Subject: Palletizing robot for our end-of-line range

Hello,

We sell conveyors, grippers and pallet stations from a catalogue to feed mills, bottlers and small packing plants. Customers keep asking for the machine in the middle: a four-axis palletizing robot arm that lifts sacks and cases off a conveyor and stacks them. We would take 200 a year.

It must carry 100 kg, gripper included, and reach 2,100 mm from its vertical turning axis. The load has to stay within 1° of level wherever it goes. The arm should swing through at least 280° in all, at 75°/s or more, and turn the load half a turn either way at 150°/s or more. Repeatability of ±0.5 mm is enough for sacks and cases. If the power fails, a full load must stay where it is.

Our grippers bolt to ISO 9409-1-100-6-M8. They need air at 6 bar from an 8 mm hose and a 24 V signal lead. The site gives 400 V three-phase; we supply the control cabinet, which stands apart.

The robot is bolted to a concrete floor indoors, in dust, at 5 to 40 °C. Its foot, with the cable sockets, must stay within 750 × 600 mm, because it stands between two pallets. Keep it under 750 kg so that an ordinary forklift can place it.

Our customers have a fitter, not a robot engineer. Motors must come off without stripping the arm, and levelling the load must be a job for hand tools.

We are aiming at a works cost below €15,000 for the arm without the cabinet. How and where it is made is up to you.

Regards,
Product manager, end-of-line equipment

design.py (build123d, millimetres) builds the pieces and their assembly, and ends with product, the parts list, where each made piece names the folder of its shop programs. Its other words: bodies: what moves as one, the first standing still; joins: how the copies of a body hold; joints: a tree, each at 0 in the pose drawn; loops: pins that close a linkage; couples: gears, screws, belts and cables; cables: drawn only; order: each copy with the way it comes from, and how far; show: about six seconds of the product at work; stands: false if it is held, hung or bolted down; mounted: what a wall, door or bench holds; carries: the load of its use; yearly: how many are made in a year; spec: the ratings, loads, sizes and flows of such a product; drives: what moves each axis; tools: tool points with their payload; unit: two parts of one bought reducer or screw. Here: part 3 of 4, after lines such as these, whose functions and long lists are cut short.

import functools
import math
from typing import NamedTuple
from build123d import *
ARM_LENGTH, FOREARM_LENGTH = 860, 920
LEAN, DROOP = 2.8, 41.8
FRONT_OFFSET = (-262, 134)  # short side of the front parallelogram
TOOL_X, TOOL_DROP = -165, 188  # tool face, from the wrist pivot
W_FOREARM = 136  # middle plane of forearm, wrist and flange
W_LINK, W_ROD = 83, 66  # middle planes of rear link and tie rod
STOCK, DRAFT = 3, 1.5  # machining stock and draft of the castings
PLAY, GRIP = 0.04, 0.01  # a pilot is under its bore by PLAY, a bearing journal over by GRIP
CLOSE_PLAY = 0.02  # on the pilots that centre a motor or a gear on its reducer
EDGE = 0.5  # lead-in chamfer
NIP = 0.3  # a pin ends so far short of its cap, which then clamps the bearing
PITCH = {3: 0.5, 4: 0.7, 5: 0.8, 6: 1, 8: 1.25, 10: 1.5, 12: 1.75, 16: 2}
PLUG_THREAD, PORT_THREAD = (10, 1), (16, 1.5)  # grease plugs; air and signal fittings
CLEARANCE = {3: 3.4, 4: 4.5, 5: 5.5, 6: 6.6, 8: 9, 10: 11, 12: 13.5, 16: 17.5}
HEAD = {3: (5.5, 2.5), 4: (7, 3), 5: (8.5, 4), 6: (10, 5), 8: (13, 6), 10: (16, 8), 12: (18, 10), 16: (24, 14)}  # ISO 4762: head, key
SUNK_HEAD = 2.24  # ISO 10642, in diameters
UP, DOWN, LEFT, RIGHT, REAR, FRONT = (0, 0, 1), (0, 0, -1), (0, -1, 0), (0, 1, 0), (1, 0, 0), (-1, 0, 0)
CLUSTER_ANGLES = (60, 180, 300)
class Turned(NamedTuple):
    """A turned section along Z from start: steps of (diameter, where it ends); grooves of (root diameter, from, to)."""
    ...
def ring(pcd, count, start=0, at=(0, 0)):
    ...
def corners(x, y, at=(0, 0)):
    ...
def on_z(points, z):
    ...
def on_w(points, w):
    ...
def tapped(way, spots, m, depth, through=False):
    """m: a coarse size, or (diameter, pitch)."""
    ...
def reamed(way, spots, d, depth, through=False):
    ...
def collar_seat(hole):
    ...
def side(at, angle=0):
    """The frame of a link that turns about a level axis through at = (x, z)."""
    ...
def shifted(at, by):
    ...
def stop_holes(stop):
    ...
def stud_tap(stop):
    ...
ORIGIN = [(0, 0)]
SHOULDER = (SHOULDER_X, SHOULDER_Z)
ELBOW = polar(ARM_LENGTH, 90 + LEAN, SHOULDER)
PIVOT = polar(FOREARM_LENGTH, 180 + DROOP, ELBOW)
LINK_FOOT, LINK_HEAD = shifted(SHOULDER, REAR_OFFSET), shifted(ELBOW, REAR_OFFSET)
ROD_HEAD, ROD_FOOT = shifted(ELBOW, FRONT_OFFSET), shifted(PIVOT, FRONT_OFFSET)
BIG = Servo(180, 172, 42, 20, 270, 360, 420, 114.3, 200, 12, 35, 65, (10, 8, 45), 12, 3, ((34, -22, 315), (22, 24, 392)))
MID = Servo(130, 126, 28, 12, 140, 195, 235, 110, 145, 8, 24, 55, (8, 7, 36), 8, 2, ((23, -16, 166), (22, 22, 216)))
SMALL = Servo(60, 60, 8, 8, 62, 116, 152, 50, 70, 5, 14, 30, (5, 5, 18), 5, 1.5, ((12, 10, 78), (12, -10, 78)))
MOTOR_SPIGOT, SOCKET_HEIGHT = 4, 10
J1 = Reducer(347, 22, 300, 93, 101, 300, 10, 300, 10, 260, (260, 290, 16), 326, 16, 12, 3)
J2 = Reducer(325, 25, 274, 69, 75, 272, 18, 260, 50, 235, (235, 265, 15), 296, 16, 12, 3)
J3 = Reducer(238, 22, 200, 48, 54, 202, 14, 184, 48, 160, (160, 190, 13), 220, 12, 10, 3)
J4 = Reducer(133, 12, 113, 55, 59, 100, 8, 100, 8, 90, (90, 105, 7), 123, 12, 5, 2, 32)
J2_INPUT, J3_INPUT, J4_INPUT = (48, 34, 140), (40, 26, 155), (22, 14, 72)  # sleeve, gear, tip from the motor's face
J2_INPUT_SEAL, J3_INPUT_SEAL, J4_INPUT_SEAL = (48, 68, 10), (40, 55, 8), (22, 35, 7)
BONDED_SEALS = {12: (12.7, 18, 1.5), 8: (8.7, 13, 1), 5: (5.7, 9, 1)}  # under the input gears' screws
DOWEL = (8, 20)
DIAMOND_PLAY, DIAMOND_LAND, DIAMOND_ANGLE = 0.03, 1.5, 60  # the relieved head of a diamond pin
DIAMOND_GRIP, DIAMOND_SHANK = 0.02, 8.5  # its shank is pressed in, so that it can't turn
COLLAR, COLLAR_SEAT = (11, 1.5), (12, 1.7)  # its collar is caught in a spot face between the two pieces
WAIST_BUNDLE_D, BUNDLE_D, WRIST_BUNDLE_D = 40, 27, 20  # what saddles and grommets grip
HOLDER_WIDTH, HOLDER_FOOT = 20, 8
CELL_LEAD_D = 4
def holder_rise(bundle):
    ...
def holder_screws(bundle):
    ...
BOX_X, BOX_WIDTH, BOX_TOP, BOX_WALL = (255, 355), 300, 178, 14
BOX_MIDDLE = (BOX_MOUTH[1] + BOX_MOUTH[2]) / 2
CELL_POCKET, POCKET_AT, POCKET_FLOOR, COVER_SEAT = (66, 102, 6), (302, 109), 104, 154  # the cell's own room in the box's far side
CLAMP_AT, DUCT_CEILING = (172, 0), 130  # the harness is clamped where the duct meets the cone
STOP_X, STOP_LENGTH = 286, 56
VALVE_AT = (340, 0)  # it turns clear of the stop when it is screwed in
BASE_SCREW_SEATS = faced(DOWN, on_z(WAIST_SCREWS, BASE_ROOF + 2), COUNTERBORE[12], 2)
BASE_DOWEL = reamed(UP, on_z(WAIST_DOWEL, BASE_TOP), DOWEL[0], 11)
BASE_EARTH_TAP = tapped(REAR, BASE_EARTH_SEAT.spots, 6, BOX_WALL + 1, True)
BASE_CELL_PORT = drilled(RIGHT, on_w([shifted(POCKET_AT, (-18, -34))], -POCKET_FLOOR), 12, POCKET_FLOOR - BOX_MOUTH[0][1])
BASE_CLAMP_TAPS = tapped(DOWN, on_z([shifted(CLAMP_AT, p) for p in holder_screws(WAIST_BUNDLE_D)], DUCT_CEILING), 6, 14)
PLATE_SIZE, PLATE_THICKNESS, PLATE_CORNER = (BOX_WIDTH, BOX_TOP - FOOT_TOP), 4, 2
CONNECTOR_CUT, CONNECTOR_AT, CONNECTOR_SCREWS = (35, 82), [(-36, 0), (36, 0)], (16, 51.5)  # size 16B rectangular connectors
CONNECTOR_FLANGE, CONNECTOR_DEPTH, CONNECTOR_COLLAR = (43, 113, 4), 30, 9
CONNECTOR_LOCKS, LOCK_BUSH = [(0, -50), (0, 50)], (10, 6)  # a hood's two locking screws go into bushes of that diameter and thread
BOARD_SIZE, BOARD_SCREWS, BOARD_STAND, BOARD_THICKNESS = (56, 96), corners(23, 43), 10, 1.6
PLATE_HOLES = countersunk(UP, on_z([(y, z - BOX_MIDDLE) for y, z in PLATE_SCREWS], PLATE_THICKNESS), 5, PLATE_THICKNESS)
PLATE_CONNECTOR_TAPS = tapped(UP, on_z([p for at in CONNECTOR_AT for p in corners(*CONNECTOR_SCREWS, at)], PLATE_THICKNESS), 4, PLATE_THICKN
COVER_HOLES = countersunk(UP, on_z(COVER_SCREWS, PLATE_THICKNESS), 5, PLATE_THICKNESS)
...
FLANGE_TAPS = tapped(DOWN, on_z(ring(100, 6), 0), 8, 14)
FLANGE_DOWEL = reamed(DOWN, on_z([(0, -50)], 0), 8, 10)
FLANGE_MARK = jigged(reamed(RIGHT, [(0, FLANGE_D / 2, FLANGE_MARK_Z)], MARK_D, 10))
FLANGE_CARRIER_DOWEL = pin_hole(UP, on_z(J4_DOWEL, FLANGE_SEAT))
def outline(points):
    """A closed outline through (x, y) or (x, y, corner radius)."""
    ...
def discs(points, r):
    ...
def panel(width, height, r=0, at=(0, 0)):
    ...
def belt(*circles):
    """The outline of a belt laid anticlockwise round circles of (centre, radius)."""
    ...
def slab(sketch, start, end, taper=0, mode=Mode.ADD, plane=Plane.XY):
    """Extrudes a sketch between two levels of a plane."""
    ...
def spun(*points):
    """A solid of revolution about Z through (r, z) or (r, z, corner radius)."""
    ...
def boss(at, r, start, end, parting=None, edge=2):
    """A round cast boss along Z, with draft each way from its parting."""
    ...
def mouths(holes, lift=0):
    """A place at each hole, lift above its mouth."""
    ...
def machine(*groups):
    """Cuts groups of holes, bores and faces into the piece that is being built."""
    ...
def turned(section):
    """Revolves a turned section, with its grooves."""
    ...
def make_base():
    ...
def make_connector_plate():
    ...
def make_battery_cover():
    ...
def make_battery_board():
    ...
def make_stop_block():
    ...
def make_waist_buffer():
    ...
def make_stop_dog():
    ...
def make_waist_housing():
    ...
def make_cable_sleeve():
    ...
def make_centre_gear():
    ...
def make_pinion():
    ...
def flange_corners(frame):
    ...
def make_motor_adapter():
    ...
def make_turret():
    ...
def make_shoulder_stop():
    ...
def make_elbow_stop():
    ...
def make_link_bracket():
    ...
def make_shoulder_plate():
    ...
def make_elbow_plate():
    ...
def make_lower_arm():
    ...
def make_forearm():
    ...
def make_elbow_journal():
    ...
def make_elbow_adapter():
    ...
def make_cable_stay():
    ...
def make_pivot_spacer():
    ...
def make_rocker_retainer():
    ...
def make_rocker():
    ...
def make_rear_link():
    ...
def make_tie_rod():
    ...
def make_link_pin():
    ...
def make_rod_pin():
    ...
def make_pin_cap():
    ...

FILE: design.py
# ================================================================ wrist
@functools.cache
def wrist_room():
    """The gap of the fork, the motor's bay and the bore that the J4 drive goes up into."""
    near, far = W_FOREARM + FORK_GAP / 2, W_FOREARM - FORK_GAP / 2
    recess, bore, seat = WRIST_RECESS.d / 2 - STOCK, WRIST_ADAPTER.outside[0][0] / 2 + 1.5, J4_SEAT_Y + J4_ADAPTER_FLANGE - STOCK
    with BuildPart() as room:
        slab(outline([(-244, WRIST_FLOOR), (FORK_ROOT, WRIST_FLOOR, 8), (FORK_ROOT, -150), (70, -150), (70, 70), (-244, 70)]), far, near)
        x, width, height = CHEEK_RIB
        slab(panel(width, 56, 3, (x, 0)), far, far + height, 15, Mode.SUBTRACT)
        add(Pos(TOOL_X, 0, W_FOREARM) * Rot(-90, 0, 0) * spun((0, -150), (recess, -150), (recess, seat), (bore, seat), (bore, WRIST_FLOOR + 3, 3), (0, WRIST_FLOOR + 3)))
    return room.part


@functools.cache
def wrist_outside():
    with BuildPart() as wrist:
        slab(outline(WRIST_SIDE), W_FOREARM, W_FOREARM + WRIST_R + 1, 1)
        loft([Plane.XY.offset(w) * outline(shape) for w, shape in ((W_FOREARM, WRIST_SIDE), (W_FOREARM - WRIST_R - 1, WRIST_FAR_SIDE))], ruled=True)
        slab(belt((AT_J4, WRIST_R), ((200, W_FOREARM + 13), WRIST_R - 13)), -200, 200, mode=Mode.INTERSECT, plane=Plane.XZ)
        slab(discs([AT_J4], WRIST_R - 0.5), STOCK - WRIST_BOTTOM, 80, plane=Plane.XZ)
        slab(outline(FAR_CHEEK), W_HORN[1], W_FAR_CHEEK, DRAFT)
        boss((0, 0), FORK_R[0] + 1, W_FORK[0] - STOCK, W_FOREARM, W_FOREARM)
        boss((0, 0), FORK_R[1] + 1, W_FOREARM, W_FORK[1] + STOCK)
        with BuildPart(mode=Mode.PRIVATE) as horn:
            slab(outline(HORN), W_HORN[1], W_FAR_CHEEK, DRAFT)
            thin, thick = HORN_TAPER
            slab(outline([(thick, W_FAR_CHEEK), (200, W_FAR_CHEEK), (200, W_HORN[0]), (thin, W_HORN[0])]), -300, 0, mode=Mode.SUBTRACT, plane=Plane.YZ)
        add(horn.part)
        boss(FRONT_OFFSET, BOSS_R, W_HORN_BOSS - BOSS - STOCK, W_HORN_BOSS + STOCK, W_HORN[1])
        slab(panel(*MARK_PAD, MARK_PAD_AT), W_MARK_PAD + 8, W_MARK_PAD - STOCK, 3)
        slab(outline(WRIST_PANEL), W_FOREARM + WRIST_R - 2, W_FOREARM + WRIST_R + 1, -20, Mode.SUBTRACT)
    return wrist.part


def make_wrist_housing():
    with BuildPart() as wrist:
        add(wrist_outside())
        add(wrist_room(), mode=Mode.SUBTRACT)
        slab(panel(400, 200, at=AT_J4), -WRIST_BOTTOM, -WRIST_BOTTOM + 10, mode=Mode.SUBTRACT, plane=Plane.XZ)
        machine(WRIST_RECESS, WRIST_TAPS, *FORK_FACES, FORK_BORE, *FORK_TAPS, *HORN_SEAT, HORN_BACK, WRIST_PORT_SEATS, WRIST_PORT_TAPS)
        slab(panel(*MARK_PAD[:2], at=MARK_PAD_AT), W_MARK_PAD, W_MARK_PAD - STOCK, mode=Mode.SUBTRACT)
        machine(FORK_LEAD_IN, WRIST_INLET_SEAT, WRIST_INLET_BORE, WRIST_MARK_TAPS)
    return wrist.part


def make_zeroing_bar():
    with BuildPart() as bar:
        extrude(panel(*MARK_BAR[:2], 3), MARK_BAR[2])
        machine(MARK_BAR_HOLES, MARK_BAR_HOLE)
    return bar.part


def make_pivot_shaft():
    with BuildPart() as shaft:
        turned(PIVOT_SHAFT)
        machine(PIVOT_HOLES, PIVOT_TIE_HOLE)
    return shaft.part


def make_pivot_cap():
    with BuildPart() as cap:
        turned(PIVOT_CAP)
        machine(PIVOT_HOLES, PIVOT_TIE_TAP)
    return cap.part


def make_wrist_adapter():
    with BuildPart() as adapter:
        turned(WRIST_ADAPTER)
        machine(WRIST_ADAPTER_HOLES, WRIST_ADAPTER_TAPS, WRIST_ADAPTER_PLUGS)
    return adapter.part


def make_tool_flange():
    with BuildPart() as flange:
        turned(FLANGE)
        machine(FLANGE_HOLES, FLANGE_TAPS, FLANGE_DOWEL, FLANGE_CARRIER_DOWEL, collar_seat(FLANGE_CARRIER_DOWEL), FLANGE_MARK)
    return flange.part


# ================================================================ bought parts
def tube(bore, outside, start, end):
    return spun((bore / 2, start), (outside / 2, start), (outside / 2, end), (bore / 2, end))


def hexagon(across_flats):
    return outline(ring(across_flats / math.cos(math.pi / 6), 6))


@functools.cache
def cap_screw(m, length):
    (head, key), tip = HEAD[m], min(0.12 * m, 0.6)
    with BuildPart() as screw:
        add(spun((0, -length), (m / 2 - tip, -length), (m / 2, tip - length), (m / 2, 0), (head / 2, 0), (head / 2, 0.9 * m), (head / 2 - 0.09 * m, m), (0, m)))
        slab(hexagon(key), m, 0.45 * m, mode=Mode.SUBTRACT)
    return screw.part


@functools.cache
def sunk_screw(m, length):
    head, tip = SUNK_HEAD * m / 2, min(0.1 * m, 0.6)
    with BuildPart() as screw:
        add(spun((0, -length), (m / 2 - tip, -length), (m / 2, tip - length), (m / 2, m / 2 - head), (head, 0), (0, 0)))
        slab(hexagon(HEAD[m][1] * 0.75), 0, -0.45 * m, mode=Mode.SUBTRACT)
    return screw.part


@functools.cache
def shoulder_screw():
    d, length, m, threaded = SHOULDER_SCREW
    tip = -length - threaded
    with BuildPart() as screw:
        add(spun((0, tip), (m / 2 - EDGE, tip), (m / 2, tip + EDGE), (m / 2, -length), (d / 2, -length), (d / 2, 0), (6.5, 0), (6.5, 5), (6, 5.5), (0, 5.5)))
        slab(hexagon(4), 5.5, 2.2, mode=Mode.SUBTRACT)
    return screw.part


@functools.cache
def dowel():
    d, length = DOWEL
    return spun((0, 0), (0.4 * d, 0), (d / 2, 0.1 * d), (d / 2, length - 0.1 * d), (0.4 * d, length), (0, length))


@functools.cache
def diamond_pin():
    """A round shank, a collar that stands on z = 0, and a relieved head, whose two lands bear along Y and leave it free along X."""
    d, length = DOWEL
    shank, head, tip = (d + DIAMOND_GRIP) / 2, (d - DIAMOND_PLAY) / 2, length - DIAMOND_SHANK
    half = [(DIAMOND_LAND / 2, -head), (DIAMOND_LAND / 2 + head * math.tan(math.radians(DIAMOND_ANGLE / 2)), 0), (DIAMOND_LAND / 2, head)]
    with BuildPart() as pin:
        add(spun((0, 0), (head, 0), (head, tip - 0.1 * d), (0.4 * d, tip), (0, tip)))
        slab(outline([(s * x, s * y) for s in (1, -1) for x, y in half]), 0, tip, mode=Mode.INTERSECT)
        add(spun((0, -DIAMOND_SHANK), (0.4 * d, -DIAMOND_SHANK), (shank, 0.1 * d - DIAMOND_SHANK), (shank, 0), (COLLAR[0] / 2, 0), (COLLAR[0] / 2, COLLAR[1]), (0, COLLAR[1])))
    return pin.part


@functools.cache
def grease_plug():
    with BuildPart() as plug:
        add(spun((0, -8), (4.4, -8), (5, -7.4), (5, 0), (7, 0), (7, 3), (0, 3)))
        slab(hexagon(5), 3, -2, mode=Mode.SUBTRACT)
    return plug.part


@functools.cache
def drain_plug():
    with BuildPart() as plug:
        add(spun((0, -8), (4.4, -8), (5, -7.4), (5, 0), (0, 0)))
        slab(hexagon(5), 0, -4, mode=Mode.SUBTRACT)
    return plug.part


def washer(size):
    return tube(size[0], size[1], 0, size[2])


@functools.cache
def o_ring(bore, cord):
    with BuildPart() as seal:
        Torus((bore + cord) / 2, cord / 2)
    return seal.part


def lip_seal(shaft, outside, width):
    """Its back at z = 0, open to +z; the lip is drawn 0.15 into the shaft."""
    r, out, wall = shaft / 2, outside / 2, min(2, width / 5)
    return spun((r + wall, 0), (out - 0.4, 0), (out, 0.4), (out, width - 0.6), (out - 0.6, width), (out - wall, width), (out - wall, wall), (r + 1.8 * wall, wall), (r + 1.2 * wall, 0.8 * width), (r + 0.6, 0.8 * width), (r - 0.15, 0.6 * width))


def bearing_split(size):
    return size[0] + 0.3 * (size[1] - size[0])


def race(bore, outside, width):
    r, out = bore / 2, outside / 2
    return spun((r + 0.3, 0), (out - 0.3, 0), (out, 0.3), (out, width - 0.3), (out - 0.3, width), (r + 0.3, width), (r, width - 0.3), (r, 0.3))


def inner_ring(size):
    return race(size[0], bearing_split(size), size[2])


def outer_ring(size, width=0):
    return race(bearing_split(size) + 0.1, size[1], width or size[2])


def ball_rings(size):
    """Both rings of a bearing whose row of balls, drawn in one with the inner ring, keeps the outer one in place."""
    bore, outside, width = size
    with BuildPart() as inner:
        add(inner_ring(size))
        with Locations((0, 0, width / 2)):
            Torus((bore + outside) / 4, (outside - bore) / 7)
    with BuildPart() as outer:
        add(outer_ring(size))
        with Locations((0, 0, width / 2)):
            Torus((bore + outside) / 4, (outside - bore) / 7 + 0.05, mode=Mode.SUBTRACT)
    return inner.part, outer.part


@functools.cache
def circlip(bore, clip):
    groove, thickness, _ = clip
    with BuildPart() as ring_:
        add(tube(bore - 5, groove, 0, thickness))
        slab(panel(20, 6, at=(bore / 2, 0)), 0, thickness, mode=Mode.SUBTRACT)
    return ring_.part


# ---------------------------------------------------------------- servo motors
def servo_section(m):
    half, cut = m.body / 2, m.body / 2 - m.corner
    with BuildSketch() as section:
        add(outline([(s * x, s * y, m.body / 40) for s in (1, -1) for x, y in ((half, -cut), (half, cut), (cut, half), (-cut, half))]))
        add(discs(ring(m.pcd, 4, 45), HEAD[m.screw][0] / 2 + m.frame / 45), mode=Mode.SUBTRACT)
    return section.sketch


def servo_sockets(m, start, end):
    for d, across, depth in m.sockets:
        if start < depth < end:
            slab(discs([(across, -depth)], d / 2), m.body / 2 - 2, m.body / 2 + SOCKET_HEIGHT, plane=Plane.YZ)


def servo_block(m, start, end):
    """One length of the motor's body; its broken edges make the seams."""
    with BuildPart() as block:
        slab(servo_section(m), -start, -end)
        chamfer([edge for k in (0, -1) for edge in block.faces().sort_by(Axis.Z)[k].edges()], m.body / 200)
    return block.part


@functools.cache
def servo_stator(m):
    groove = m.spigot + 2 * m.cord
    with BuildPart() as motor:
        add(servo_block(m, m.flange - 2, m.stator))
        slab(outline(flange_corners(m.frame)), 0, -m.flange)
        add(spun((0, 0), (m.spigot / 2, 0), (m.spigot / 2, MOTOR_SPIGOT - EDGE), (m.spigot / 2 - EDGE, MOTOR_SPIGOT), (0, MOTOR_SPIGOT)))
        add(tube(groove, groove + 2.7 * m.cord, -0.8 * m.cord, 0), mode=Mode.SUBTRACT)
        slab(discs(ring(m.pcd, 4, 45), CLEARANCE[m.screw] / 2), 0, -m.flange, mode=Mode.SUBTRACT)
        slab(discs(ORIGIN, m.shaft / 2 + 0.05), MOTOR_SPIGOT, -m.stator, mode=Mode.SUBTRACT)
        slab(discs(ORIGIN, m.body / 4 + 1), -2 * m.flange, m.flange - m.stator, mode=Mode.SUBTRACT)
    return motor.part


@functools.cache
def servo_brake(m):
    """Spring-applied 24 V brake; the power socket is on it."""
    with BuildPart() as brake:
        add(servo_block(m, m.stator, m.brake))
        slab(discs(ORIGIN, m.shaft / 2 + 0.5), -m.stator, -m.brake, mode=Mode.SUBTRACT)
        slab(discs(ORIGIN, m.body / 3 + 1), -m.stator - 6, -m.stator - 13, mode=Mode.SUBTRACT)
        servo_sockets(m, m.stator, m.brake)
    return brake.part


@functools.cache
def servo_encoder(m):
    """Multi-turn absolute encoder under the end cover."""
    with BuildPart() as encoder:
        add(servo_block(m, m.brake, m.encoder))
        add(tube(m.body / 3 + 8, 0.72 * m.body, -m.encoder + 8, -m.brake), mode=Mode.SUBTRACT)
        slab(discs(ORIGIN, m.shaft / 4 + 0.5), -m.brake, -m.brake - 21, mode=Mode.SUBTRACT)
        servo_sockets(m, m.brake, m.encoder)
    return encoder.part


def key_place(m):
    _, height, length = m.key
    return Pos(m.shaft / 2 - 0.6 * height, 0, m.stub - 4 - length / 2) * Rot(0, 90, 0)


@functools.cache
def servo_key(m):
    width, height, length = m.key
    with BuildPart() as key:
        with BuildSketch():
            SlotOverall(length, width)
        extrude(amount=height)
    return key.part


def servo_end_tap(m):
    return tapped(UP, on_z(ORIGIN, m.stub), m.end_screw, 2.5 * m.end_screw + 3)


@functools.cache
def servo_rotor(m):
    """Shaft with its magnet drum, brake disc and encoder stub."""
    r, drum, disc = m.shaft / 2, m.body / 4, m.body / 3
    front, back = -2 * m.flange - 0.1, m.flange - m.stator + 0.1
    with BuildPart() as rotor:
        add(spun(
            (0, m.stub), (r - EDGE, m.stub), (r, m.stub - EDGE), (r, front), (drum, front), (drum, back), (r, back), (r, -m.stator - 6.5), (disc, -m.stator - 6.5),
            (disc, -m.stator - 12.5), (r, -m.stator - 12.5), (r, 1 - m.brake), (r / 2, 1 - m.brake), (r / 2, -m.brake - 20), (0, -m.brake - 20),
        ))
        add(key_place(m) * servo_key(m), mode=Mode.SUBTRACT)
        machine(servo_end_tap(m))
    return rotor.part


def socket_places(m):
    """On top of each socket: Z out of it, X toward the motor's flange."""
    return [Plane((m.body / 2 + SOCKET_HEIGHT, across, -depth), x_dir=UP, z_dir=REAR).location for _, across, depth in m.sockets]


@functools.cache
def motor_plug(d, angled=True):
    """A keyed round plug whose coupling nut goes over a socket of diameter d."""
    with BuildPart() as plug:
        add(spun((d / 2, -8), (d / 2 + 3, -8), (d / 2 + 3, 6), (d / 2, 8), (d / 2, 12 + d * angled + 8 * (not angled), d / 5), (0, 12 + d * angled + 8 * (not angled)), (0, 0), (d / 2, 0)))
        if angled:
            add(Pos(0, 0, 11 + d / 2) * Rot(0, 90, 0) * spun((0, 0), (0.4 * d, 0), (0.4 * d, d - 4), (0.32 * d, d), (0, d)))
    return plug.part


# ---------------------------------------------------------------- cycloidal reducers
def groove_root(r):
    return r.spigot_d - 1.6 * r.cord


@functools.cache
def reducer_case(r):
    """The case with its pin ring; the two main bearings run on the lands beside the ring."""
    bore, ring_bore, seal = r.carrier_d / 2 + 0.05, r.carrier_d / 2 - 7, r.front - r.seal[2]
    rear = [(r.rear_d / 2, -r.rear), (r.rear_d / 2, -r.spigot)] if r.rear > r.spigot else []
    with BuildPart() as case:
        add(spun(
            (bore, -r.rear), *rear, (r.spigot_d / 2 - EDGE, -r.spigot), (r.spigot_d / 2, EDGE - r.spigot), (r.spigot_d / 2, 0), (r.flange_d / 2, 0), (r.flange_d / 2, r.flange - 1),
            (r.flange_d / 2 - 1, r.flange), (r.body_d / 2, r.flange), (r.body_d / 2, r.front - 1), (r.body_d / 2 - 1, r.front), (r.seal[1] / 2, r.front), (r.seal[1] / 2, seal),
            (bore, seal), (bore, seal - 12), (ring_bore, seal - 12), (ring_bore, 14 - r.rear), (bore, 14 - r.rear),
        ))
        add(tube(groove_root(r), r.spigot_d + 2, -r.spigot / 2 - 0.68 * r.cord, -r.spigot / 2 + 0.68 * r.cord), mode=Mode.SUBTRACT)
        slab(discs(ring(r.pcd, r.screws), CLEARANCE[r.screw] / 2), 0, r.flange, mode=Mode.SUBTRACT)
        if r.band:
            add(tube(r.body_d - 3, r.body_d + 2, r.band - 1.5, r.band + 1.5), mode=Mode.SUBTRACT)
    return case.part


def carrier_body(r, bore):
    """The carrier, drawn in one with the cycloid discs and crankshafts that it holds; bore is its inside, from the rear."""
    out, waist, seal = r.carrier_d / 2, r.carrier_d / 2 - 7.5, r.front - r.seal[2]
    add(spun((out, -r.rear), (out, 13.95 - r.rear), (waist, 13.95 - r.rear), (waist, seal - 11.95), (out, seal - 11.95), (out, r.face - EDGE), (out - EDGE, r.face), *reversed(bore)))


def carrier_taps(r, *patterns):
    return [tapped(UP, on_z(points, r.face), m, depth) for points, m, depth in patterns]


def coaxial_carrier(r, m, shaft, gap, taps, pin, passage=()):
    """gap: from the motor's face to the reducer's seat."""
    sleeve, gear, tip = shaft
    step, end = m.stub + 14 - gap, tip + m.end_screw + 3 - gap
    bore = [(sleeve / 2 + 1, -r.rear), (sleeve / 2 + 1, step), (gear / 2 + 1, step)] if step > -r.rear else [(gear / 2 + 1, -r.rear)]
    with BuildPart() as carrier:
        carrier_body(r, [*bore, (gear / 2 + 1, end), (0, end), (0, r.face)])
        machine(*taps, reamed(UP, on_z(pin, r.face), DOWEL[0], 11))
        if passage:
            slab(discs(passage, 4), r.face, -r.rear, mode=Mode.SUBTRACT)
    return carrier.part


def flipped(points):
    return [(x, -y) for x, y in points]


J1_TAPS = carrier_taps(J1, (flipped(J1_CARRIER_SCREWS), 16, 28))
J2_TAPS = carrier_taps(J2, (J2_BIG_SCREWS, 16, 34), (J2_SMALL_SCREWS, 12, 24))
J3_TAPS = carrier_taps(J3, (J3_SCREWS, 10, 21))
J4_TAPS = carrier_taps(J4, (J4_CARRIER_SCREWS, 8, 17))
SUN_LOW, SUN_TOP = 32, J1_SEAT - GEAR_Z - 3  # its bearing's shoulder and its top, in the reducer's frame
SUN_TAPS = tapped(DOWN, on_z(GEAR_SCREWS, SUN_TOP), 8, 14, True)


def waist_carrier():
    """The input bearing's outer ring, which stands still, slides into its seat, so that no press force passes the balls."""
    seat, bearing = (GEAR_BEARING[1] + CLOSE_PLAY) / 2, SUN_LOW + GEAR_BEARING[2]
    with BuildPart() as carrier:
        carrier_body(J1, [(SUN_D / 2 + 1, -J1.rear), (SUN_D / 2 + 1, 0), (seat + EDGE, 0), (seat, EDGE), (seat, bearing), (51, bearing), (51, bearing + 2), (SUN_BORE / 2, bearing + 2), (SUN_BORE / 2, J1.face)])
        machine(*J1_TAPS, reamed(UP, on_z(flipped(J1_DOWEL), J1.face), DOWEL[0], 11))
        slab(discs(flipped(J1_DRAIN), 4), J1.face, -J1.rear, mode=Mode.SUBTRACT)
    return carrier.part


def waist_sun():
    """The hollow input gear of the waist reducer."""
    with BuildPart() as sun:
        turned(Turned([(SUN_D, SUN_TOP + 14), (GEAR_BEARING[1] - 3, SUN_LOW - 2), (91, SUN_LOW), (GEAR_BEARING[0] + GRIP, SUN_LOW + GEAR_BEARING[2])], [(SUN_BORE, SUN_LOW + GEAR_BEARING[2])], SUN_TOP))
        machine(SUN_TAPS)
    return sun.part


def input_gear(m, shaft):
    """The keyed input gear that comes with a reducer, in the motor's frame."""
    sleeve, gear, tip = shaft
    width, height, _ = m.key
    floor = m.shaft / 2 + 0.4 * height + 0.1
    with BuildPart() as gear_shaft:
        turned(Turned([(sleeve, m.stub + 12), (gear, tip)], [(m.shaft + PLAY / 2, m.stub), (CLEARANCE[m.end_screw], tip)], MOTOR_SPIGOT + 1))
        slab(panel(floor, width, at=(floor / 2, 0)), 0, m.stub, mode=Mode.SUBTRACT)
    return gear_shaft.part


# ---------------------------------------------------------------- rod ends and fittings
def rod_end():
    """X toward the rod; the ball's axis is Z."""
    with BuildPart() as end:
        add(spun((0, -6.5), (ROD_END_D / 2, -6.5, 2), (ROD_END_D / 2, 6.5, 2), (0, 6.5)))
        add(Rot(0, 90, 0) * spun((0, 19), (6, 19), (12, 30), (13.75, 44), (13.75, 63), (17, 65), (17, ROD_END_LENGTH), (0, ROD_END_LENGTH)))
        for s in (-1, 1):
            slab(panel(40, 50, at=(62, 0)), s * ROD_NUT[0] / 2, s * 20, mode=Mode.SUBTRACT)
        Sphere(ROD_BALL[1] / 2 + 0.05, mode=Mode.SUBTRACT)
        slab(discs(ORIGIN, ROD_THREAD[0] / 2), ROD_TIP - 6, ROD_END_LENGTH, mode=Mode.SUBTRACT, plane=Plane.YZ)
    return end.part


def rod_ball():
    d, ball, width = ROD_BALL
    with BuildPart() as inner:
        Sphere(ball / 2)
        add(race(d, ball + 4, width).moved(Pos(0, 0, -width / 2)), mode=Mode.INTERSECT)
    return inner.part


def lock_nut():
    flats, height = ROD_NUT
    with BuildPart() as nut:
        extrude(hexagon(flats), height)
        r = ROD_THREAD[0] / 2
        add(spun((r, 0), (flats / 2, 0), (flats / 2 + 4, 2.3), (flats / 2 + 4, height - 2.3), (flats / 2, height), (r, height)), mode=Mode.INTERSECT)
    return nut.part


LOCK_TAPS = tapped(UP, on_z(CONNECTOR_LOCKS, CONNECTOR_COLLAR), LOCK_BUSH[1], CONNECTOR_COLLAR)


def connector():
    """A size 16B insert in its bulkhead housing: the flange's gasket at z = 0, the hood's collar and locking bushes to +z."""
    width, height = CONNECTOR_CUT
    with BuildPart() as housing:
        slab(panel(*CONNECTOR_FLANGE[:2], 3), 0, -CONNECTOR_FLANGE[2])
        slab(panel(width - 10, height - 4, 2), 0, -CONNECTOR_DEPTH)
        slab(panel(width - 1, height - 1, 2), 0, CONNECTOR_COLLAR)
        slab(panel(width - 5, height - 5, 1), 2, CONNECTOR_COLLAR, mode=Mode.SUBTRACT)
        slab(panel(width - 14, height - 10, 1), 2, -8, mode=Mode.SUBTRACT)
        with BuildSketch(Plane.XY.offset(-8)):
            with GridLocations(10, 8, 2, 8):
                Circle(1.25)
        extrude(amount=9)
        slab(discs(CONNECTOR_LOCKS, LOCK_BUSH[0] / 2), 0, CONNECTOR_COLLAR)
        machine(LOCK_TAPS)
        slab(discs(corners(*CONNECTOR_SCREWS), CLEARANCE[4] / 2), 0, -CONNECTOR_FLANGE[2], mode=Mode.SUBTRACT)
    return housing.part


def round_buffer(stop):
    """It stands on z = 0, with its stud to -z."""
    d, length, stud, depth = stop.buffer
    return spun((0, -depth), (stud / 2 - EDGE, -depth), (stud / 2, EDGE - depth), (stud / 2, 0), (d / 2, 0), (d / 2, length, 3), (0, length))


def board_spacer():
    with BuildPart() as spacer:
        extrude(hexagon(5.5), BOARD_STAND)
        slab(discs(ORIGIN, 1.5), 0, -PLATE_THICKNESS)
        slab(discs(ORIGIN, 1.5), BOARD_STAND, BOARD_STAND - 7, mode=Mode.SUBTRACT)
    return spacer.part


@functools.cache
def warning_plate():
    """Its back lies on z = 0."""
    with BuildPart() as plate:
        extrude(panel(*WARNING_PLATE[:2], 3), WARNING_PLATE[2])
        machine(WARNING_HOLES)
    return plate.part


def air_valve():
    """Shut-off valve for the tool's air, with a push-in port at the rear."""
    with BuildPart() as valve:
        slab(discs(ORIGIN, 8), -14, 0)
        extrude(hexagon(22), 14)
        slab(panel(30, 34, 3), 14, 56)
        add(spun((0, 56), (5, 56), (5, 59), (10, 59), (10, 67, 2), (0, 67)))
        slab(discs([(0, 30)], 8), 14, 21, plane=Plane.YZ)
        slab(discs(ORIGIN, 4), -14, 34, mode=Mode.SUBTRACT)
        slab(discs([(0, 30)], 4), 0, 21, mode=Mode.SUBTRACT, plane=Plane.YZ)
    return valve.part


def tool_port():
    """M16 panel body of the air union and of the M12 signal socket."""
    with BuildPart() as port:
        slab(discs(ORIGIN, 8), -14, 0)
        extrude(hexagon(19), 5)
        slab(discs(ORIGIN, 6.5), 5, 16)
        slab(discs(ORIGIN, 4), -14, 16, mode=Mode.SUBTRACT)
    return port.part


def grommet(d, bore):
    return spun((bore / 2, 3, 1.4), (d / 2 + 4, 3, 1.4), (d / 2 + 4, 0), (d / 2, 0), (d / 2, -7), (d / 2 - 1, -8), (bore / 2, -8))


def sleeve_insert():
    """A bell mouth that lets the leads twist and slide: its lip lies on z = 0, its shank goes to -z."""
    r, (lip, height) = GUIDE_BORE / 2, GUIDE_LIP
    return spun((r, -GUIDE_LENGTH, 2), (SLEEVE_BORE / 2 - 1, -GUIDE_LENGTH), (SLEEVE_BORE / 2, 2 - GUIDE_LENGTH), (SLEEVE_BORE / 2, 0), (lip / 2, 0), (lip / 2, height, 2), (r, height, 9))


@functools.cache
def harness_holder(bundle):
    """A lined saddle that clamps a bundle of leads: its bore along X, its foot on z = 0."""
    body, rise, ends = bundle / 2 + 7, holder_rise(bundle), (-HOLDER_WIDTH / 2, HOLDER_WIDTH / 2)
    foot = holder_screws(bundle)[1][1] + 7
    half = [(foot, 0), (foot, HOLDER_FOOT), (body, HOLDER_FOOT), (body, rise + body, body - 2.5)]
    with BuildPart() as holder:
        slab(outline([*half, *[(-y, *rest) for y, *rest in reversed(half)]]), *ends, plane=Plane.YZ)
        slab(discs([(0, rise)], bundle / 2), *ends, mode=Mode.SUBTRACT, plane=Plane.YZ)
        slab(discs(holder_screws(bundle), CLEARANCE[6] / 2), 0, HOLDER_FOOT, mode=Mode.SUBTRACT)
    return holder.part


# ================================================================ places
AT_SHOULDER, ARM, AT_ELBOW_AXIS = side(SHOULDER), side(SHOULDER, 90 + LEAN), side(ELBOW)
ARM_END, FOREARM, WRIST = side(ELBOW, 90 + LEAN), side(ELBOW, 180 + DROOP), side(PIVOT)
LINK, TIE = side(LINK_FOOT, 90 + LEAN), side(ROD_HEAD, 180 + DROOP) * Pos(0, 0, W_ROD)
TIE_END = TIE * Pos(FOREARM_LENGTH, 0) * Rot(0, 0, 180)
TIP = FOREARM * Pos(*AT_TIP, W_FOREARM)
OVER = Rot(180, 0, 0)
ALONG_X = Rot(0, 90, 0)
J4_X, J4_Z = PIVOT[0] + TOOL_X, PIVOT[1]


def lift(z):
    return Pos(0, 0, z)


def hanging(x, y, z, angle=0):
    """Z down, X turned to that angle in plan."""
    return Pos(x, y, z) * Rot(0, 0, angle) * OVER


J1_CASE, J1_CARRIER = hanging(0, 0, J1_SEAT, J1_MOTOR_ANGLE), hanging(0, 0, J1_SEAT)
GEAR_TURN = J1_MOTOR_ANGLE + 180 / GEAR_TEETH
AT_GEAR, J1_SUN = lift(GEAR_Z) * Rot(0, 0, GEAR_TURN), hanging(0, 0, J1_SEAT, GEAR_TURN)
J1_MOTOR, J1_ROTOR = hanging(*J1_MOTOR_AT, J1_MOTOR_Z, 90), hanging(*J1_MOTOR_AT, J1_MOTOR_Z, 180 + J1_MOTOR_ANGLE)
AT_ADAPTER = Pos(*J1_MOTOR_AT, ADAPTER_Z)

J2_CASE, J2_CARRIER, J2_MOTOR = AT_SHOULDER * lift(W_J2_SEAT), ARM * lift(W_J2_SEAT), side(SHOULDER, -90) * lift(W_BARREL)
J3_CASE, J3_CARRIER, J3_MOTOR = FOREARM * lift(W_J3_SEAT), ARM_END * lift(W_J3_SEAT), FOREARM * lift(W_J3_MOTOR)
J4_MOTOR, J4_CASE = hanging(J4_X, -W_FOREARM, J4_Z + J4_MOTOR_Y), hanging(J4_X, -W_FOREARM, J4_Z + J4_SEAT_Y)
AT_FLANGE = Pos(J4_X, -W_FOREARM, J4_Z - TOOL_DROP)
AT_PLATE = Plane((BOX_X[1], 0, BOX_MIDDLE), x_dir=RIGHT, z_dir=REAR).location
AT_COVER = Plane((POCKET_AT[0], COVER_SEAT, POCKET_AT[1]), x_dir=FRONT, z_dir=RIGHT).location
AT_BOARD = AT_COVER * lift(-BOARD_STAND) * Rot(0, 180, 0)
AT_STOP = Pos(STOP_X, 0, BOX_TOP)
AT_BUFFERS = [AT_STOP * seat for seat in BUFFER_SEATS]
ELBOW_SEATS = [ARM * FOLD_SEAT, AT_ELBOW_AXIS * RISE_SEAT]
AT_SLEEVE = lift(WAIST_UNDER - SLEEVE.outside[0][1])
AT_DOG = lift(SKIRT_Z - DOG_HEIGHT)
AT_HOLDERS = [side(HOLDER_AT) * lift(W_BARREL) * OVER, Pos(*DECK_HOLDER_AT, DECK_Z) * Rot(0, 0, DECK_HOLDER_ANGLE)]
AT_CLAMP = hanging(*CLAMP_AT, DUCT_CEILING)
AT_STAY = FOREARM * lift(W_J3_MOTOR - STAY_THICKNESS)
AT_STAY_HOLDER = AT_STAY * Pos(*STAY_HOLDER) * Rot(0, 0, -90) * OVER
AT_MARK_BAR = WRIST * Pos(*MARK_BAR_AT, W_MARK_PAD - MARK_BAR[2])
AT_WARNINGS = [Plane(on_w([at], w)[0], x_dir=FRONT, z_dir=RIGHT).location for at, w in ((shifted(SHOULDER, SHOULDER_WARNING), W_BARREL), (shifted(ELBOW, ELBOW_WARNING), W_ROCKER[0]))]
AT_SHOULDER_PLATES = [ARM * lift(W_SHOULDER_SEATS) * Rot(0, 0, angle) for angle in CLUSTER_ANGLES]
AT_ELBOW_PLATES = [ARM_END * lift(W_ELBOW_SEATS) * Rot(0, 0, angle) for angle in CLUSTER_ANGLES]
AT_RETAINER = AT_ELBOW_AXIS * lift(W_ROCKER_HUB[0] - RETAINER_THICKNESS)
AT_PIVOT_SHAFT, AT_PIVOT_CAP = WRIST * lift(W_FORK[0] - PIVOT_HEAD), WRIST * lift(W_FORK[1] + PIVOT_HEAD) * OVER
AT_LINK_PINS = [side(LINK_FOOT) * lift(W_BRACKET_BOSS + PIN_HEAD[1]) * OVER, side(LINK_HEAD) * lift(W_REAR_BOSS - PIN_HEAD[1])]
AT_ROD_PINS = [side(ROD_HEAD) * lift(W_FRONT_BOSS - PIN_HEAD[1]), side(ROD_FOOT) * lift(W_HORN_BOSS + PIN_HEAD[1]) * OVER]
AT_CAPS = [at * lift(pin.outside[-1][1] + NIP + CAP_HOLE.depth) * OVER for pin, places in ((LINK_PIN, AT_LINK_PINS), (ROD_PIN, AT_ROD_PINS)) for at in places]
AT_LINK_BEARINGS = [LINK * Pos(*at, w) for at in LINK_ENDS for w in (W_LINK - LINK_BEARING[2], W_LINK)]
AT_ROCKER_BEARINGS = [AT_ELBOW_AXIS * lift(W_JOURNAL_SHOULDER - k * ROCKER_BEARING[2]) for k in (1, 2)]
AT_GEAR_BEARINGS = [J1_CARRIER * lift(SUN_LOW), lift(GEAR_BEARING_Z)]
TIP_SIDES = [TIP, TIP * OVER]
BIG_MOTORS = [J1_MOTOR, J2_MOTOR]
ANGLED_SOCKETS = [[at * socket for socket in socket_places(m)] for at, m in ((J1_MOTOR, BIG), (J2_MOTOR, BIG), (J3_MOTOR, MID))]


def heads(frame, holes, grip=None):
    """Where the heads of screws bear: grip above tapped holes, or in the counterbores of clearance holes."""
    return [frame * at for at in mouths(holes, -holes.sunk if grip is None else grip)]


def motor_screws(frame, m):
    return [frame * Pos(*p, -m.flange) * OVER for p in ring(m.pcd, 4, 45)]


def motor_ring(frame, m):
    return frame * lift(-0.3 * m.cord) * o_ring(m.spigot + 2 * m.cord, m.cord)


def case_ring(frame, r):
    return frame * lift(-r.spigot / 2) * o_ring(groove_root(r), r.cord)


def case_seal(frame, r):
    return frame * lift(r.front) * OVER * lip_seal(*r.seal)


def groove_ring(frame, section):
    root, start, end = section.grooves[0]
    return frame * lift((start + end) / 2) * o_ring(root, 3)


def face_ring_size(groove):
    cord = groove.head - 1
    return groove.d - cord, cord


def face_ring(frame, groove):
    bore, cord = face_ring_size(groove)
    return heads(frame, groove, cord / 2 - groove.depth)[0] * o_ring(bore, cord)


def input_washer(frame, m, shaft):
    return frame * lift(shaft[2]) * washer(BONDED_SEALS[m.end_screw])


def input_screw(frame, m, shaft, length):
    return frame * lift(shaft[2] + BONDED_SEALS[m.end_screw][2]) * cap_screw(m.end_screw, length)


def buffer_seat(seat, stop):
    return heads(seat, stud_tap(stop))[0]


def round_dowel(frame, holes):
    return heads(frame, holes, -DOWEL[1] / 2)[0] * dowel()


def clocking_pin(frame, hole, centre):
    """A pilot or a round dowel centres the piece; this pin only clocks it, and is pressed in with its lands square to the line between them."""
    spot, way = Vector(hole.spots[0]), Vector(hole.way)
    return frame * Plane(spot, x_dir=way.cross(spot - Vector(centre)).cross(way), z_dir=way).location * diamond_pin()


HERE = Location()

if __name__ == "__main__":
    buffer, link_pin, rod_pin, pin_cap = make_waist_buffer(), make_link_pin(), make_rod_pin(), make_pin_cap()
    shoulder_stop, elbow_stop, shoulder_plate, elbow_plate = make_shoulder_stop(), make_elbow_stop(), make_shoulder_plate(), make_elbow_plate()
    eye, ball, nut, plug_in, spacer, port = rod_end(), rod_ball(), lock_nut(), connector(), board_spacer(), tool_port()
    gear_inner, gear_outer = ball_rings(GEAR_BEARING)
    assembly = Compound(children=[
        HERE * make_base(),  # Base-1
        AT_PLATE * make_connector_plate(),  # Connector plate-1
        *[at * sunk_screw(5, 14) for at in heads(AT_PLATE, PLATE_HOLES)],  # Plate screw
        AT_PLATE * Pos(*CONNECTOR_AT[0]) * plug_in,  # Power connector-1
        AT_PLATE * Pos(*CONNECTOR_AT[1]) * plug_in,  # Signal connector-1
        *[at * OVER * cap_screw(4, 8) for at in heads(AT_PLATE, PLATE_CONNECTOR_TAPS, -PLATE_THICKNESS - CONNECTOR_FLANGE[2])],  # Connector screw
        AT_COVER * make_battery_cover(),  # Battery cover-1
        *[at * sunk_screw(5, 14) for at in heads(AT_COVER, COVER_HOLES)],  # Cover screw
        *[at * grommet(BASE_CELL_PORT.d, CELL_LEAD_D) for at in heads(HERE, BASE_CELL_PORT)],  # Battery grommet
        *[at * OVER * spacer for at in heads(AT_COVER, COVER_BOARD_TAPS, -PLATE_THICKNESS)],  # Board spacer
        AT_BOARD * make_battery_board(),  # Battery board-1
        *[AT_BOARD * Pos(*p, BOARD_THICKNESS) * cap_screw(3, 6) for p in BOARD_SCREWS],  # Board screw
        *[at * cap_screw(6, 12) for at in heads(HERE, BASE_EARTH_TAP, 1.7)],  # Earth screw
        *[at * tube(6.4, 11, 0, 0.7) for at in heads(HERE, BASE_EARTH_TAP)],  # Earth washer
        *[at * tube(6.4, 12, 0, 1) for at in heads(HERE, BASE_EARTH_TAP, 0.7)],  # Earth lug
        AT_CLAMP * harness_holder(WAIST_BUNDLE_D),  # Waist holder-1
        *[at * cap_screw(6, 20) for at in heads(HERE, BASE_CLAMP_TAPS, HOLDER_FOOT)],  # Waist holder screw
        Pos(*VALVE_AT, BOX_TOP) * air_valve(),  # Air valve-1
        AT_STOP * make_stop_block(),  # Stop block-1
        *[at * cap_screw(10, 30) for at in heads(AT_STOP, STOP_HOLES)],  # Stop block screw
        *[at * buffer for at in AT_BUFFERS],  # Waist buffer
        *[at * shoulder_screw() for frame in AT_BUFFERS for at in heads(frame, BUFFER_HOLES)],  # Buffer screw
        HERE * make_waist_housing(),  # Waist housing-1
        *[at * cap_screw(12, 50) for at in heads(HERE, BASE_SCREW_SEATS)],  # Waist screw
        round_dowel(HERE, BASE_DOWEL),  # Base dowel-1
        *[at * cap_screw(16, 50) for at in heads(HERE, WAIST_CARRIER_HOLES)],  # J1 carrier screw
        clocking_pin(HERE, WAIST_CARRIER_DOWEL, ORIGIN[0]),  # J1 dowel-1
        *[at * drain_plug() for at in heads(HERE, WAIST_DRAIN_TAP, -1) + heads(FOREARM, JOURNAL_DRAIN_TAP, -1)],  # Drain plug
        face_ring(HERE, WAIST_GROOVE),  # Waist ring-1
        face_ring(HERE, WAIST_SLEEVE_GROOVE),  # Sleeve ring-1
        AT_SLEEVE * make_cable_sleeve(),  # Cable sleeve-1
        *[AT_SLEEVE * end * sleeve_insert() for end in (OVER, lift(SLEEVE_LENGTH))],  # Sleeve insert
        *[at * cap_screw(6, 16) for at in heads(AT_SLEEVE, SLEEVE_HOLES)],  # Sleeve screw
        J1_CARRIER * waist_carrier(),  # J1 reducer carrier-1
        J1_CASE * reducer_case(J1),  # J1 reducer case-1
        J1_SUN * waist_sun(),  # J1 reducer input-1
        case_seal(J1_CASE, J1),  # J1 reducer seal-1
        case_ring(J1_CASE, J1),  # J1 case ring-1
        *[at * cap_screw(12, 45) for at in heads(HERE, TURRET_J1_TAPS, J1.flange)],  # J1 case screw
        AT_GEAR_BEARINGS[0] * gear_inner,  # Input bearing inner-1
        AT_GEAR_BEARINGS[0] * gear_outer,  # Input bearing outer-1
        AT_GEAR_BEARINGS[1] * gear_inner,  # Gear bearing inner-1
        AT_GEAR_BEARINGS[1] * gear_outer,  # Gear bearing outer-1
        AT_GEAR * make_centre_gear(),  # Centre gear-1
        *[at * cap_screw(8, 20) for at in heads(AT_GEAR, GEAR_HOLES)],  # Gear screw
        HERE * make_turret(),  # Turret-1
        heads(HERE, TURRET_SEAL_SEAT, -SLEEVE_SEAL[2])[0] * lip_seal(*SLEEVE_SEAL),  # Sleeve seal-1
        *[at * grease_plug() for at in heads(HERE, TURRET_FILL_TAP)],  # J1 fill plug
        AT_DOG * make_stop_dog(),  # Stop dog-1
        *[at * cap_screw(10, 60) for at in heads(AT_DOG, DOG_HOLES)],  # Dog screw
        round_dowel(HERE, TURRET_DOG_DOWEL),  # Dog dowel-1
        clocking_pin(HERE, TURRET_DOG_PIN, TURRET_DOG_DOWEL.spots[0]),  # Dog diamond pin-1
        AT_ADAPTER * make_motor_adapter(),  # Motor adapter-1
        face_ring(AT_ADAPTER, ADAPTER_GROOVE),  # Motor adapter ring-1
        *[at * sunk_screw(8, 25) for at in heads(AT_ADAPTER, ADAPTER_HOLES)],  # Adapter screw
        *[at * servo_stator(BIG) for at in BIG_MOTORS],  # Main motor
        *[at * servo_brake(BIG) for at in BIG_MOTORS],  # Main brake
        *[at * servo_encoder(BIG) for at in BIG_MOTORS],  # Main encoder
        *[at * servo_rotor(BIG) for at in (J1_ROTOR, J2_MOTOR)],  # Main rotor
        *[at * key_place(BIG) * servo_key(BIG) for at in (J1_ROTOR, J2_MOTOR)],  # Main key
        *[motor_ring(at, BIG) for at in BIG_MOTORS],  # Main motor ring
        *[at * cap_screw(12, 35) for at in motor_screws(J1_MOTOR, BIG)],  # J1 motor screw
        J1_ROTOR * make_pinion(),  # Pinion-1
        J1_ROTOR * lift(PINION.inside[1][1]) * cap_screw(12, 35),  # Pinion screw-1
        J2_CASE * reducer_case(J2),  # J2 reducer case-1
        J2_CARRIER * coaxial_carrier(J2, BIG, J2_INPUT, W_J2_SEAT - W_BARREL, J2_TAPS, J2_DOWEL),  # J2 reducer carrier-1
        J2_MOTOR * input_gear(BIG, J2_INPUT),  # J2 reducer input-1
        input_washer(J2_MOTOR, BIG, J2_INPUT),  # J2 input washer-1
        input_screw(J2_MOTOR, BIG, J2_INPUT, 100),  # J2 input screw-1
        case_seal(J2_CASE, J2),  # J2 reducer seal-1
        case_ring(J2_CASE, J2),  # J2 case ring-1
        heads(HERE, TURRET_INPUT_SEAT, -2)[0] * OVER * lip_seal(*J2_INPUT_SEAL),  # J2 input seal-1
        *[at * cap_screw(12, 50) for at in heads(HERE, TURRET_J2_TAPS, J2.flange)],  # J2 case screw
        *[at * cap_screw(12, 40) for at in motor_screws(J2_MOTOR, BIG)],  # J2 motor screw
        *[at * grease_plug() for at in heads(HERE, TURRET_GREASE_TAPS)],  # J2 grease plug
        SHOULDER_SEATS[0] * shoulder_stop,  # Shoulder stop-1
        SHOULDER_SEATS[1] * shoulder_stop,  # Forward stop-1
        *[at * cap_screw(12, 90) for at in heads(SHOULDER_SEATS[0], stop_holes(SHOULDER_STOP))],  # Shoulder stop screw
        *[at * cap_screw(12, 90) for at in heads(SHOULDER_SEATS[1], stop_holes(SHOULDER_STOP))],  # Forward stop screw
        *[buffer_seat(seat, SHOULDER_STOP) * round_buffer(SHOULDER_STOP) for seat in SHOULDER_SEATS],  # Shoulder buffer
        *[at * harness_holder(BUNDLE_D) for at in AT_HOLDERS],  # Harness holder
        *[at * cap_screw(6, 20) for holes in (TURRET_HOLDER_TAPS, TURRET_DECK_TAPS) for at in heads(HERE, holes, HOLDER_FOOT)],  # Holder screw
        *[at * warning_plate() for at in AT_WARNINGS],  # Warning plate
        *[at * cap_screw(4, 8) for frame in AT_WARNINGS for at in heads(frame, WARNING_HOLES)],  # Warning plate screw
        side((0, 0)) * make_link_bracket(),  # Link bracket-1
        *[at * cap_screw(10, 30) for at in heads(side((0, 0)), BRACKET_HOLES)],  # Bracket screw
        round_dowel(HERE, TURRET_BRACKET_DOWEL),  # Bracket dowel-1
        clocking_pin(HERE, TURRET_BRACKET_PIN, TURRET_BRACKET_DOWEL.spots[0]),  # Bracket diamond pin-1
        ARM * make_lower_arm(),  # Lower arm-1
        *[at * shoulder_plate for at in AT_SHOULDER_PLATES],  # Shoulder plate
        *[at * elbow_plate for at in AT_ELBOW_PLATES],  # Elbow plate
        *[at * cap_screw(16, 80) for plate in AT_SHOULDER_PLATES for at in heads(plate, SHOULDER_PLATE_HOLES[0])],  # Shoulder big screw
        *[at * cap_screw(12, 70) for plate in AT_SHOULDER_PLATES for at in heads(plate, SHOULDER_PLATE_HOLES[1])],  # Shoulder small screw
        *[at * cap_screw(10, 55) for plate in AT_ELBOW_PLATES for at in heads(plate, ELBOW_PLATE_HOLES[0])],  # Elbow screw
        *[seat * elbow_stop for seat in ELBOW_SEATS],  # Elbow stop
        *[at * cap_screw(10, 55) for seat in ELBOW_SEATS for at in heads(seat, stop_holes(ELBOW_STOP))],  # Elbow stop screw
        *[buffer_seat(seat, ELBOW_STOP) * round_buffer(ELBOW_STOP) for seat in ELBOW_SEATS],  # Elbow buffer
        *[clocking_pin(ARM, holes, pilot) for holes, pilot in zip(ARM_DOWELS, (ORIGIN[0], AT_ELBOW))],  # Arm dowel
        *[at * grease_plug() for at in heads(ARM, ARM_FILL_TAP)],  # J3 fill plug
        face_ring(ARM, ARM_FILL_GROOVE),  # Fill ring-1
        *[at * grommet(PORT_D, BUNDLE_D) for at in heads(ARM, ARM_PORT_BORES)],  # Arm grommet
        FOREARM * make_forearm(),  # Forearm-1
        *[at * grommet(INLET_D, WRIST_BUNDLE_D) for at in heads(FOREARM, INLET_BORE)],  # Forearm grommet
        J3_CASE * reducer_case(J3),  # J3 reducer case-1
        J3_CARRIER * coaxial_carrier(J3, MID, J3_INPUT, W_J3_SEAT - W_J3_MOTOR, J3_TAPS, J3_DOWEL, J3_FILL),  # J3 reducer carrier-1
        J3_MOTOR * input_gear(MID, J3_INPUT),  # J3 reducer input-1
        input_washer(J3_MOTOR, MID, J3_INPUT),  # J3 input washer-1
        input_screw(J3_MOTOR, MID, J3_INPUT, 120),  # J3 input screw-1
        case_seal(J3_CASE, J3),  # J3 reducer seal-1
        case_ring(J3_CASE, J3),  # J3 case ring-1
        *[at * cap_screw(10, 70) for at in heads(FOREARM, DRUM_HOLES, J3.flange)],  # J3 case screw
        FOREARM * make_elbow_journal(),  # Elbow journal-1
        groove_ring(FOREARM, JOURNAL),  # Journal ring-1
        FOREARM * make_elbow_adapter(),  # Elbow adapter-1
        groove_ring(FOREARM, ELBOW_ADAPTER),  # Adapter ring-1
        FOREARM * lift(ELBOW_ADAPTER.inside[1][1] - J3_INPUT_SEAL[2]) * lip_seal(*J3_INPUT_SEAL),  # J3 input seal-1
        *[at * cap_screw(8, 20) for at in heads(FOREARM, ELBOW_ADAPTER_HOLES)],  # Elbow adapter screw
        J3_MOTOR * servo_stator(MID),  # Elbow motor-1
        J3_MOTOR * servo_brake(MID),  # Elbow brake-1
        J3_MOTOR * servo_encoder(MID),  # Elbow encoder-1
        J3_MOTOR * servo_rotor(MID),  # Elbow rotor-1
        J3_MOTOR * key_place(MID) * servo_key(MID),  # Elbow key-1
        motor_ring(J3_MOTOR, MID),  # Elbow motor ring-1
        *[at * cap_screw(8, 25) for at in motor_screws(J3_MOTOR, MID)],  # J3 motor screw
        AT_STAY * make_cable_stay(),  # Cable stay-1
        AT_STAY_HOLDER * harness_holder(WRIST_BUNDLE_D),  # Elbow holder-1
        *[at * OVER * cap_screw(6, 16) for at in heads(AT_STAY, STAY_HOLES, -STAY_THICKNESS) + heads(AT_STAY, STAY_TAPS, -STAY_THICKNESS - HOLDER_FOOT)],  # Stay screw
        *[sockets[0] * motor_plug(BIG.sockets[0][0]) for sockets in ANGLED_SOCKETS[:2]],  # Power plug
        ANGLED_SOCKETS[2][0] * motor_plug(MID.sockets[0][0]),  # Elbow power plug-1
        *[sockets[1] * motor_plug(BIG.sockets[1][0]) for sockets in ANGLED_SOCKETS],  # Encoder plug
        AT_ELBOW_AXIS * make_rocker(),  # Rocker-1
        *[at * inner_ring(ROCKER_BEARING) for at in AT_ROCKER_BEARINGS],  # Rocker bearing inner
        *[at * outer_ring(ROCKER_BEARING) for at in AT_ROCKER_BEARINGS],  # Rocker bearing outer
        AT_RETAINER * make_rocker_retainer(),  # Rocker retainer-1
        *[at * sunk_screw(5, 16) for at in heads(AT_RETAINER, RETAINER_HOLES)],  # Retainer screw
        LINK * make_rear_link(),  # Rear link-1
        *[at * inner_ring(LINK_BEARING) for at in AT_LINK_BEARINGS],  # Link bearing inner
        *[at * outer_ring(LINK_BEARING) for at in AT_LINK_BEARINGS],  # Link bearing outer
        *[LINK * Pos(*at, W_LINK + LINK_BEARING[2]) * circlip(LINK_BEARING[1], LINK_CLIP) for at in LINK_ENDS],  # Link circlip
        *[at * link_pin for at in AT_LINK_PINS],  # Link pin
        *[at * rod_pin for at in AT_ROD_PINS],  # Rod pin
        *[at * sunk_screw(4, 16) for frame in AT_LINK_PINS + AT_ROD_PINS for at in heads(frame, PIN_HOLES)],  # Pin screw
        *[at * pin_cap for at in AT_CAPS],  # Pin cap
        *[at * OVER * sunk_screw(10, 30) for at in AT_CAPS],  # Cap screw
        TIE * ALONG_X * make_tie_rod(),  # Tie rod-1
        TIE * eye,  # Right-hand rod end-1
        TIE * ball,  # Right-hand rod ball-1
        TIE * ALONG_X * lift(ROD_END_LENGTH) * nut,  # Right-hand lock nut-1
        TIE_END * eye,  # Left-hand rod end-1
        TIE_END * ball,  # Left-hand rod ball-1
        TIE_END * ALONG_X * lift(ROD_END_LENGTH) * nut,  # Left-hand lock nut-1
        *[at * lift(CLIP_SEAT) * circlip(PIVOT_BEARING[1], PIVOT_CLIP) for at in TIP_SIDES],  # Pivot circlip
        TIP * lift(-PIVOT_SPAN / 2) * make_pivot_spacer(),  # Pivot spacer-1
        *[at * lift(PIVOT_SPAN / 2) * inner_ring(PIVOT_BEARING) for at in TIP_SIDES],  # Pivot bearing cone
        *[at * lift(PIVOT_SPAN / 2) * outer_ring(PIVOT_BEARING, PIVOT_CUP) for at in TIP_SIDES],  # Pivot bearing cup
        *[at * lift(TIP_WIDTH / 2) * OVER * lip_seal(*PIVOT_SEAL) for at in TIP_SIDES],  # Pivot seal
        TIP * lift(PIVOT_SPAN / 2 + PIVOT_BEARING[2]) * washer(PIVOT_SHIM),  # Pivot shim-1
        WRIST * make_wrist_housing(),  # Wrist housing-1
        AT_PIVOT_SHAFT * make_pivot_shaft(),  # Pivot shaft-1
        AT_PIVOT_CAP * make_pivot_cap(),  # Pivot cap-1
        *[at * cap_screw(5, 16) for frame in (AT_PIVOT_SHAFT, AT_PIVOT_CAP) for at in heads(frame, PIVOT_HOLES)],  # Pivot screw
        heads(AT_PIVOT_SHAFT, PIVOT_TIE_HOLE)[0] * cap_screw(10, 130),  # Pivot bolt-1
        heads(WRIST, WRIST_INLET_BORE)[0] * grommet(INLET_D, WRIST_BUNDLE_D),  # Wrist grommet-1
        AT_MARK_BAR * make_zeroing_bar(),  # Zeroing bar-1
        *[at * sunk_screw(5, 18) for at in heads(AT_MARK_BAR, MARK_BAR_HOLES)],  # Zeroing bar screw
        heads(WRIST, WRIST_PORT_TAPS)[0] * port,  # Tool air union-1
        heads(WRIST, WRIST_PORT_TAPS)[1] * port,  # Tool socket-1
        J4_MOTOR * make_wrist_adapter(),  # Wrist adapter-1
        J4_MOTOR * lift(WRIST_ADAPTER.inside[1][1] - J4_INPUT_SEAL[2]) * lip_seal(*J4_INPUT_SEAL),  # J4 input seal-1
        *[at * grease_plug() for at in heads(J4_MOTOR, WRIST_ADAPTER_PLUGS)],  # J4 grease plug
        J4_MOTOR * servo_stator(SMALL),  # Wrist motor-1
        J4_MOTOR * servo_brake(SMALL),  # Wrist brake-1
        J4_MOTOR * servo_encoder(SMALL),  # Wrist encoder-1
        J4_MOTOR * servo_rotor(SMALL),  # Wrist rotor-1

        J4_MOTOR * key_place(SMALL) * servo_key(SMALL),  # Wrist key-1
        motor_ring(J4_MOTOR, SMALL),  # Wrist motor ring-1
        *[at * cap_screw(5, 18) for at in motor_screws(J4_MOTOR, SMALL)],  # J4 motor screw
        J4_MOTOR * socket_places(SMALL)[0] * motor_plug(SMALL.sockets[0][0], False),  # Wrist power plug-1
        J4_MOTOR * socket_places(SMALL)[1] * motor_plug(SMALL.sockets[1][0], False),  # Wrist encoder plug-1
        J4_CASE * Rot(0, 0, 15) * reducer_case(J4),  # J4 reducer case-1
        J4_CASE * coaxial_carrier(J4, SMALL, J4_INPUT, J4_GAP, J4_TAPS, J4_DOWEL),  # J4 reducer carrier-1
        J4_MOTOR * input_gear(SMALL, J4_INPUT),  # J4 reducer input-1
        input_washer(J4_MOTOR, SMALL, J4_INPUT),  # J4 input washer-1
        input_screw(J4_MOTOR, SMALL, J4_INPUT, 55),  # J4 input screw-1
        case_seal(J4_CASE, J4),  # J4 reducer seal-1
        case_ring(J4_CASE, J4),  # J4 case ring-1
        *[at * cap_screw(5, 30) for at in heads(J4_MOTOR, WRIST_ADAPTER_HOLES, J4.flange)],  # J4 case screw
        AT_FLANGE * make_tool_flange(),  # Tool flange-1
        *[at * cap_screw(8, 20) for at in heads(AT_FLANGE, FLANGE_HOLES)],  # Flange screw
        clocking_pin(AT_FLANGE, FLANGE_CARRIER_DOWEL, ORIGIN[0]),  # Flange dowel-1
    ])


# ================================================================ the product
ORANGE, BLACK, OXIDE = "#f8480a paint", "black paint", "blackened steel"
IRON, DUCTILE, ALLOY = "cast iron", "ductile iron", "aluminium A356"  # the foundry delivers the alloy castings in temper T6
C45, CRMO, CASE_STEEL = "steel C45", "alloy steel 42CrMo4", "case-hardening steel 16MnCr5"


def made(name, material, finish, **more):
    return {name: {"folder": name.lower().replace(" ", "_"), "material": material, "finish": finish, **more}}


def thread(male, d, pitch, start, end):
    return {"male": male, "d": d, "pitch": pitch, "from": list(start), "to": list(end)}


def taps(*groups):
    return [thread(False, h.d, h.pitch, spot, Vector(spot) - Vector(h.way) * h.depth) for h in groups for spot in h.spots]


def unit(name, finish, grams, material="steel", **more):
    return {"bought": name, "finish": finish, "material": material, "grams": grams, **more}


def screws(finish=OXIDE, **sizes):  # class 12.9, countersunk ones 10.9, all set with thread locker
    return {name.replace("_", " "): {"bought": size, "finish": finish} for name, size in sizes.items()}


def servo(prefix, m, name, grams):
    parts = zip(("motor", "brake", "encoder", "rotor"), (BLACK, BLACK, BLACK, "steel"), grams)
    pieces = {f"{prefix} {part}": unit(name, finish, g) for part, finish, g in parts}
    pieces[f"{prefix} rotor"]["threads"] = taps(servo_end_tap(m))
    pieces[f"{prefix} key"] = {"bought": "parallel key DIN 6885 A {} x {} x {}".format(*m.key), "finish": "steel", "material": "steel"}
    pieces[f"{prefix} motor ring"] = ring_piece(m.spigot + 2 * m.cord, m.cord)
    return pieces


def ring_piece(bore, cord):
    return {"bought": f"ORING {bore:g}x{cord:g}", "material": "rubber NBR", "finish": "black rubber"}


def seal_piece(size):
    return {"bought": "radial shaft seal DIN 3760 A {} x {} x {} NBR".format(*size), "material": "rubber NBR", "finish": "black rubber"}


def reducer(axis, r, name, finish, grams, carrier_holes, input_holes=()):
    return {
        f"{axis} reducer case": unit(name, finish, grams[0]),
        f"{axis} reducer carrier": unit(name, "steel", grams[1], threads=taps(*carrier_holes)),
        f"{axis} reducer input": unit(name, "steel", grams[2], **({"threads": taps(*input_holes)} if input_holes else {})),
        f"{axis} reducer seal": seal_piece(r.seal),
        f"{axis} case ring": ring_piece(groove_root(r), r.cord),
    }


def bearing(name, inner, outer, grams):
    return {inner: unit(name, "steel", round(0.4 * grams)), outer: unit(name, "steel", round(0.6 * grams))}


def buffer_piece(stop, grams):
    d, length, stud, depth = stop.buffer
    return unit(f"polyurethane buffer {d} x {length}, 92 Shore A, with an M{stud} stud", "#e8500c plastic", grams, "TPU", threads=[thread(True, stud, PITCH[stud], (0, 0, 0), (0, 0, -depth))])


def rod_parts(hand, sign):
    d, pitch = ROD_THREAD
    name = f"rod end ISO 12240-4 size 20, female M20x1.5 {hand.lower()}, with a rubber seal on each side"
    female = {**thread(False, d, pitch, (ROD_END_LENGTH, 0, 0), (ROD_TIP - 6, 0, 0)), "left": sign < 0}
    return {
        f"{hand} rod end": unit(name, OXIDE, 290, threads=[female]),
        f"{hand} rod ball": unit(name, "steel", 40),
        f"{hand} lock nut": unit(f"lock nut DIN 934 M20x1.5 {hand.lower()}", OXIDE, 60, threads=[{**thread(False, d, pitch, (0, 0, 0), (0, 0, ROD_NUT[1])), "left": sign < 0}]),
    }


PLUG_PIECE = {"bought": "screw plug M10x1 with captive NBR seal", "finish": OXIDE, "material": "steel", "threads": [thread(True, *PLUG_THREAD, (0, 0, 0), (0, 0, -8))]}
M16_STUB = [thread(True, *PORT_THREAD, (0, 0, 0), (0, 0, -14))]
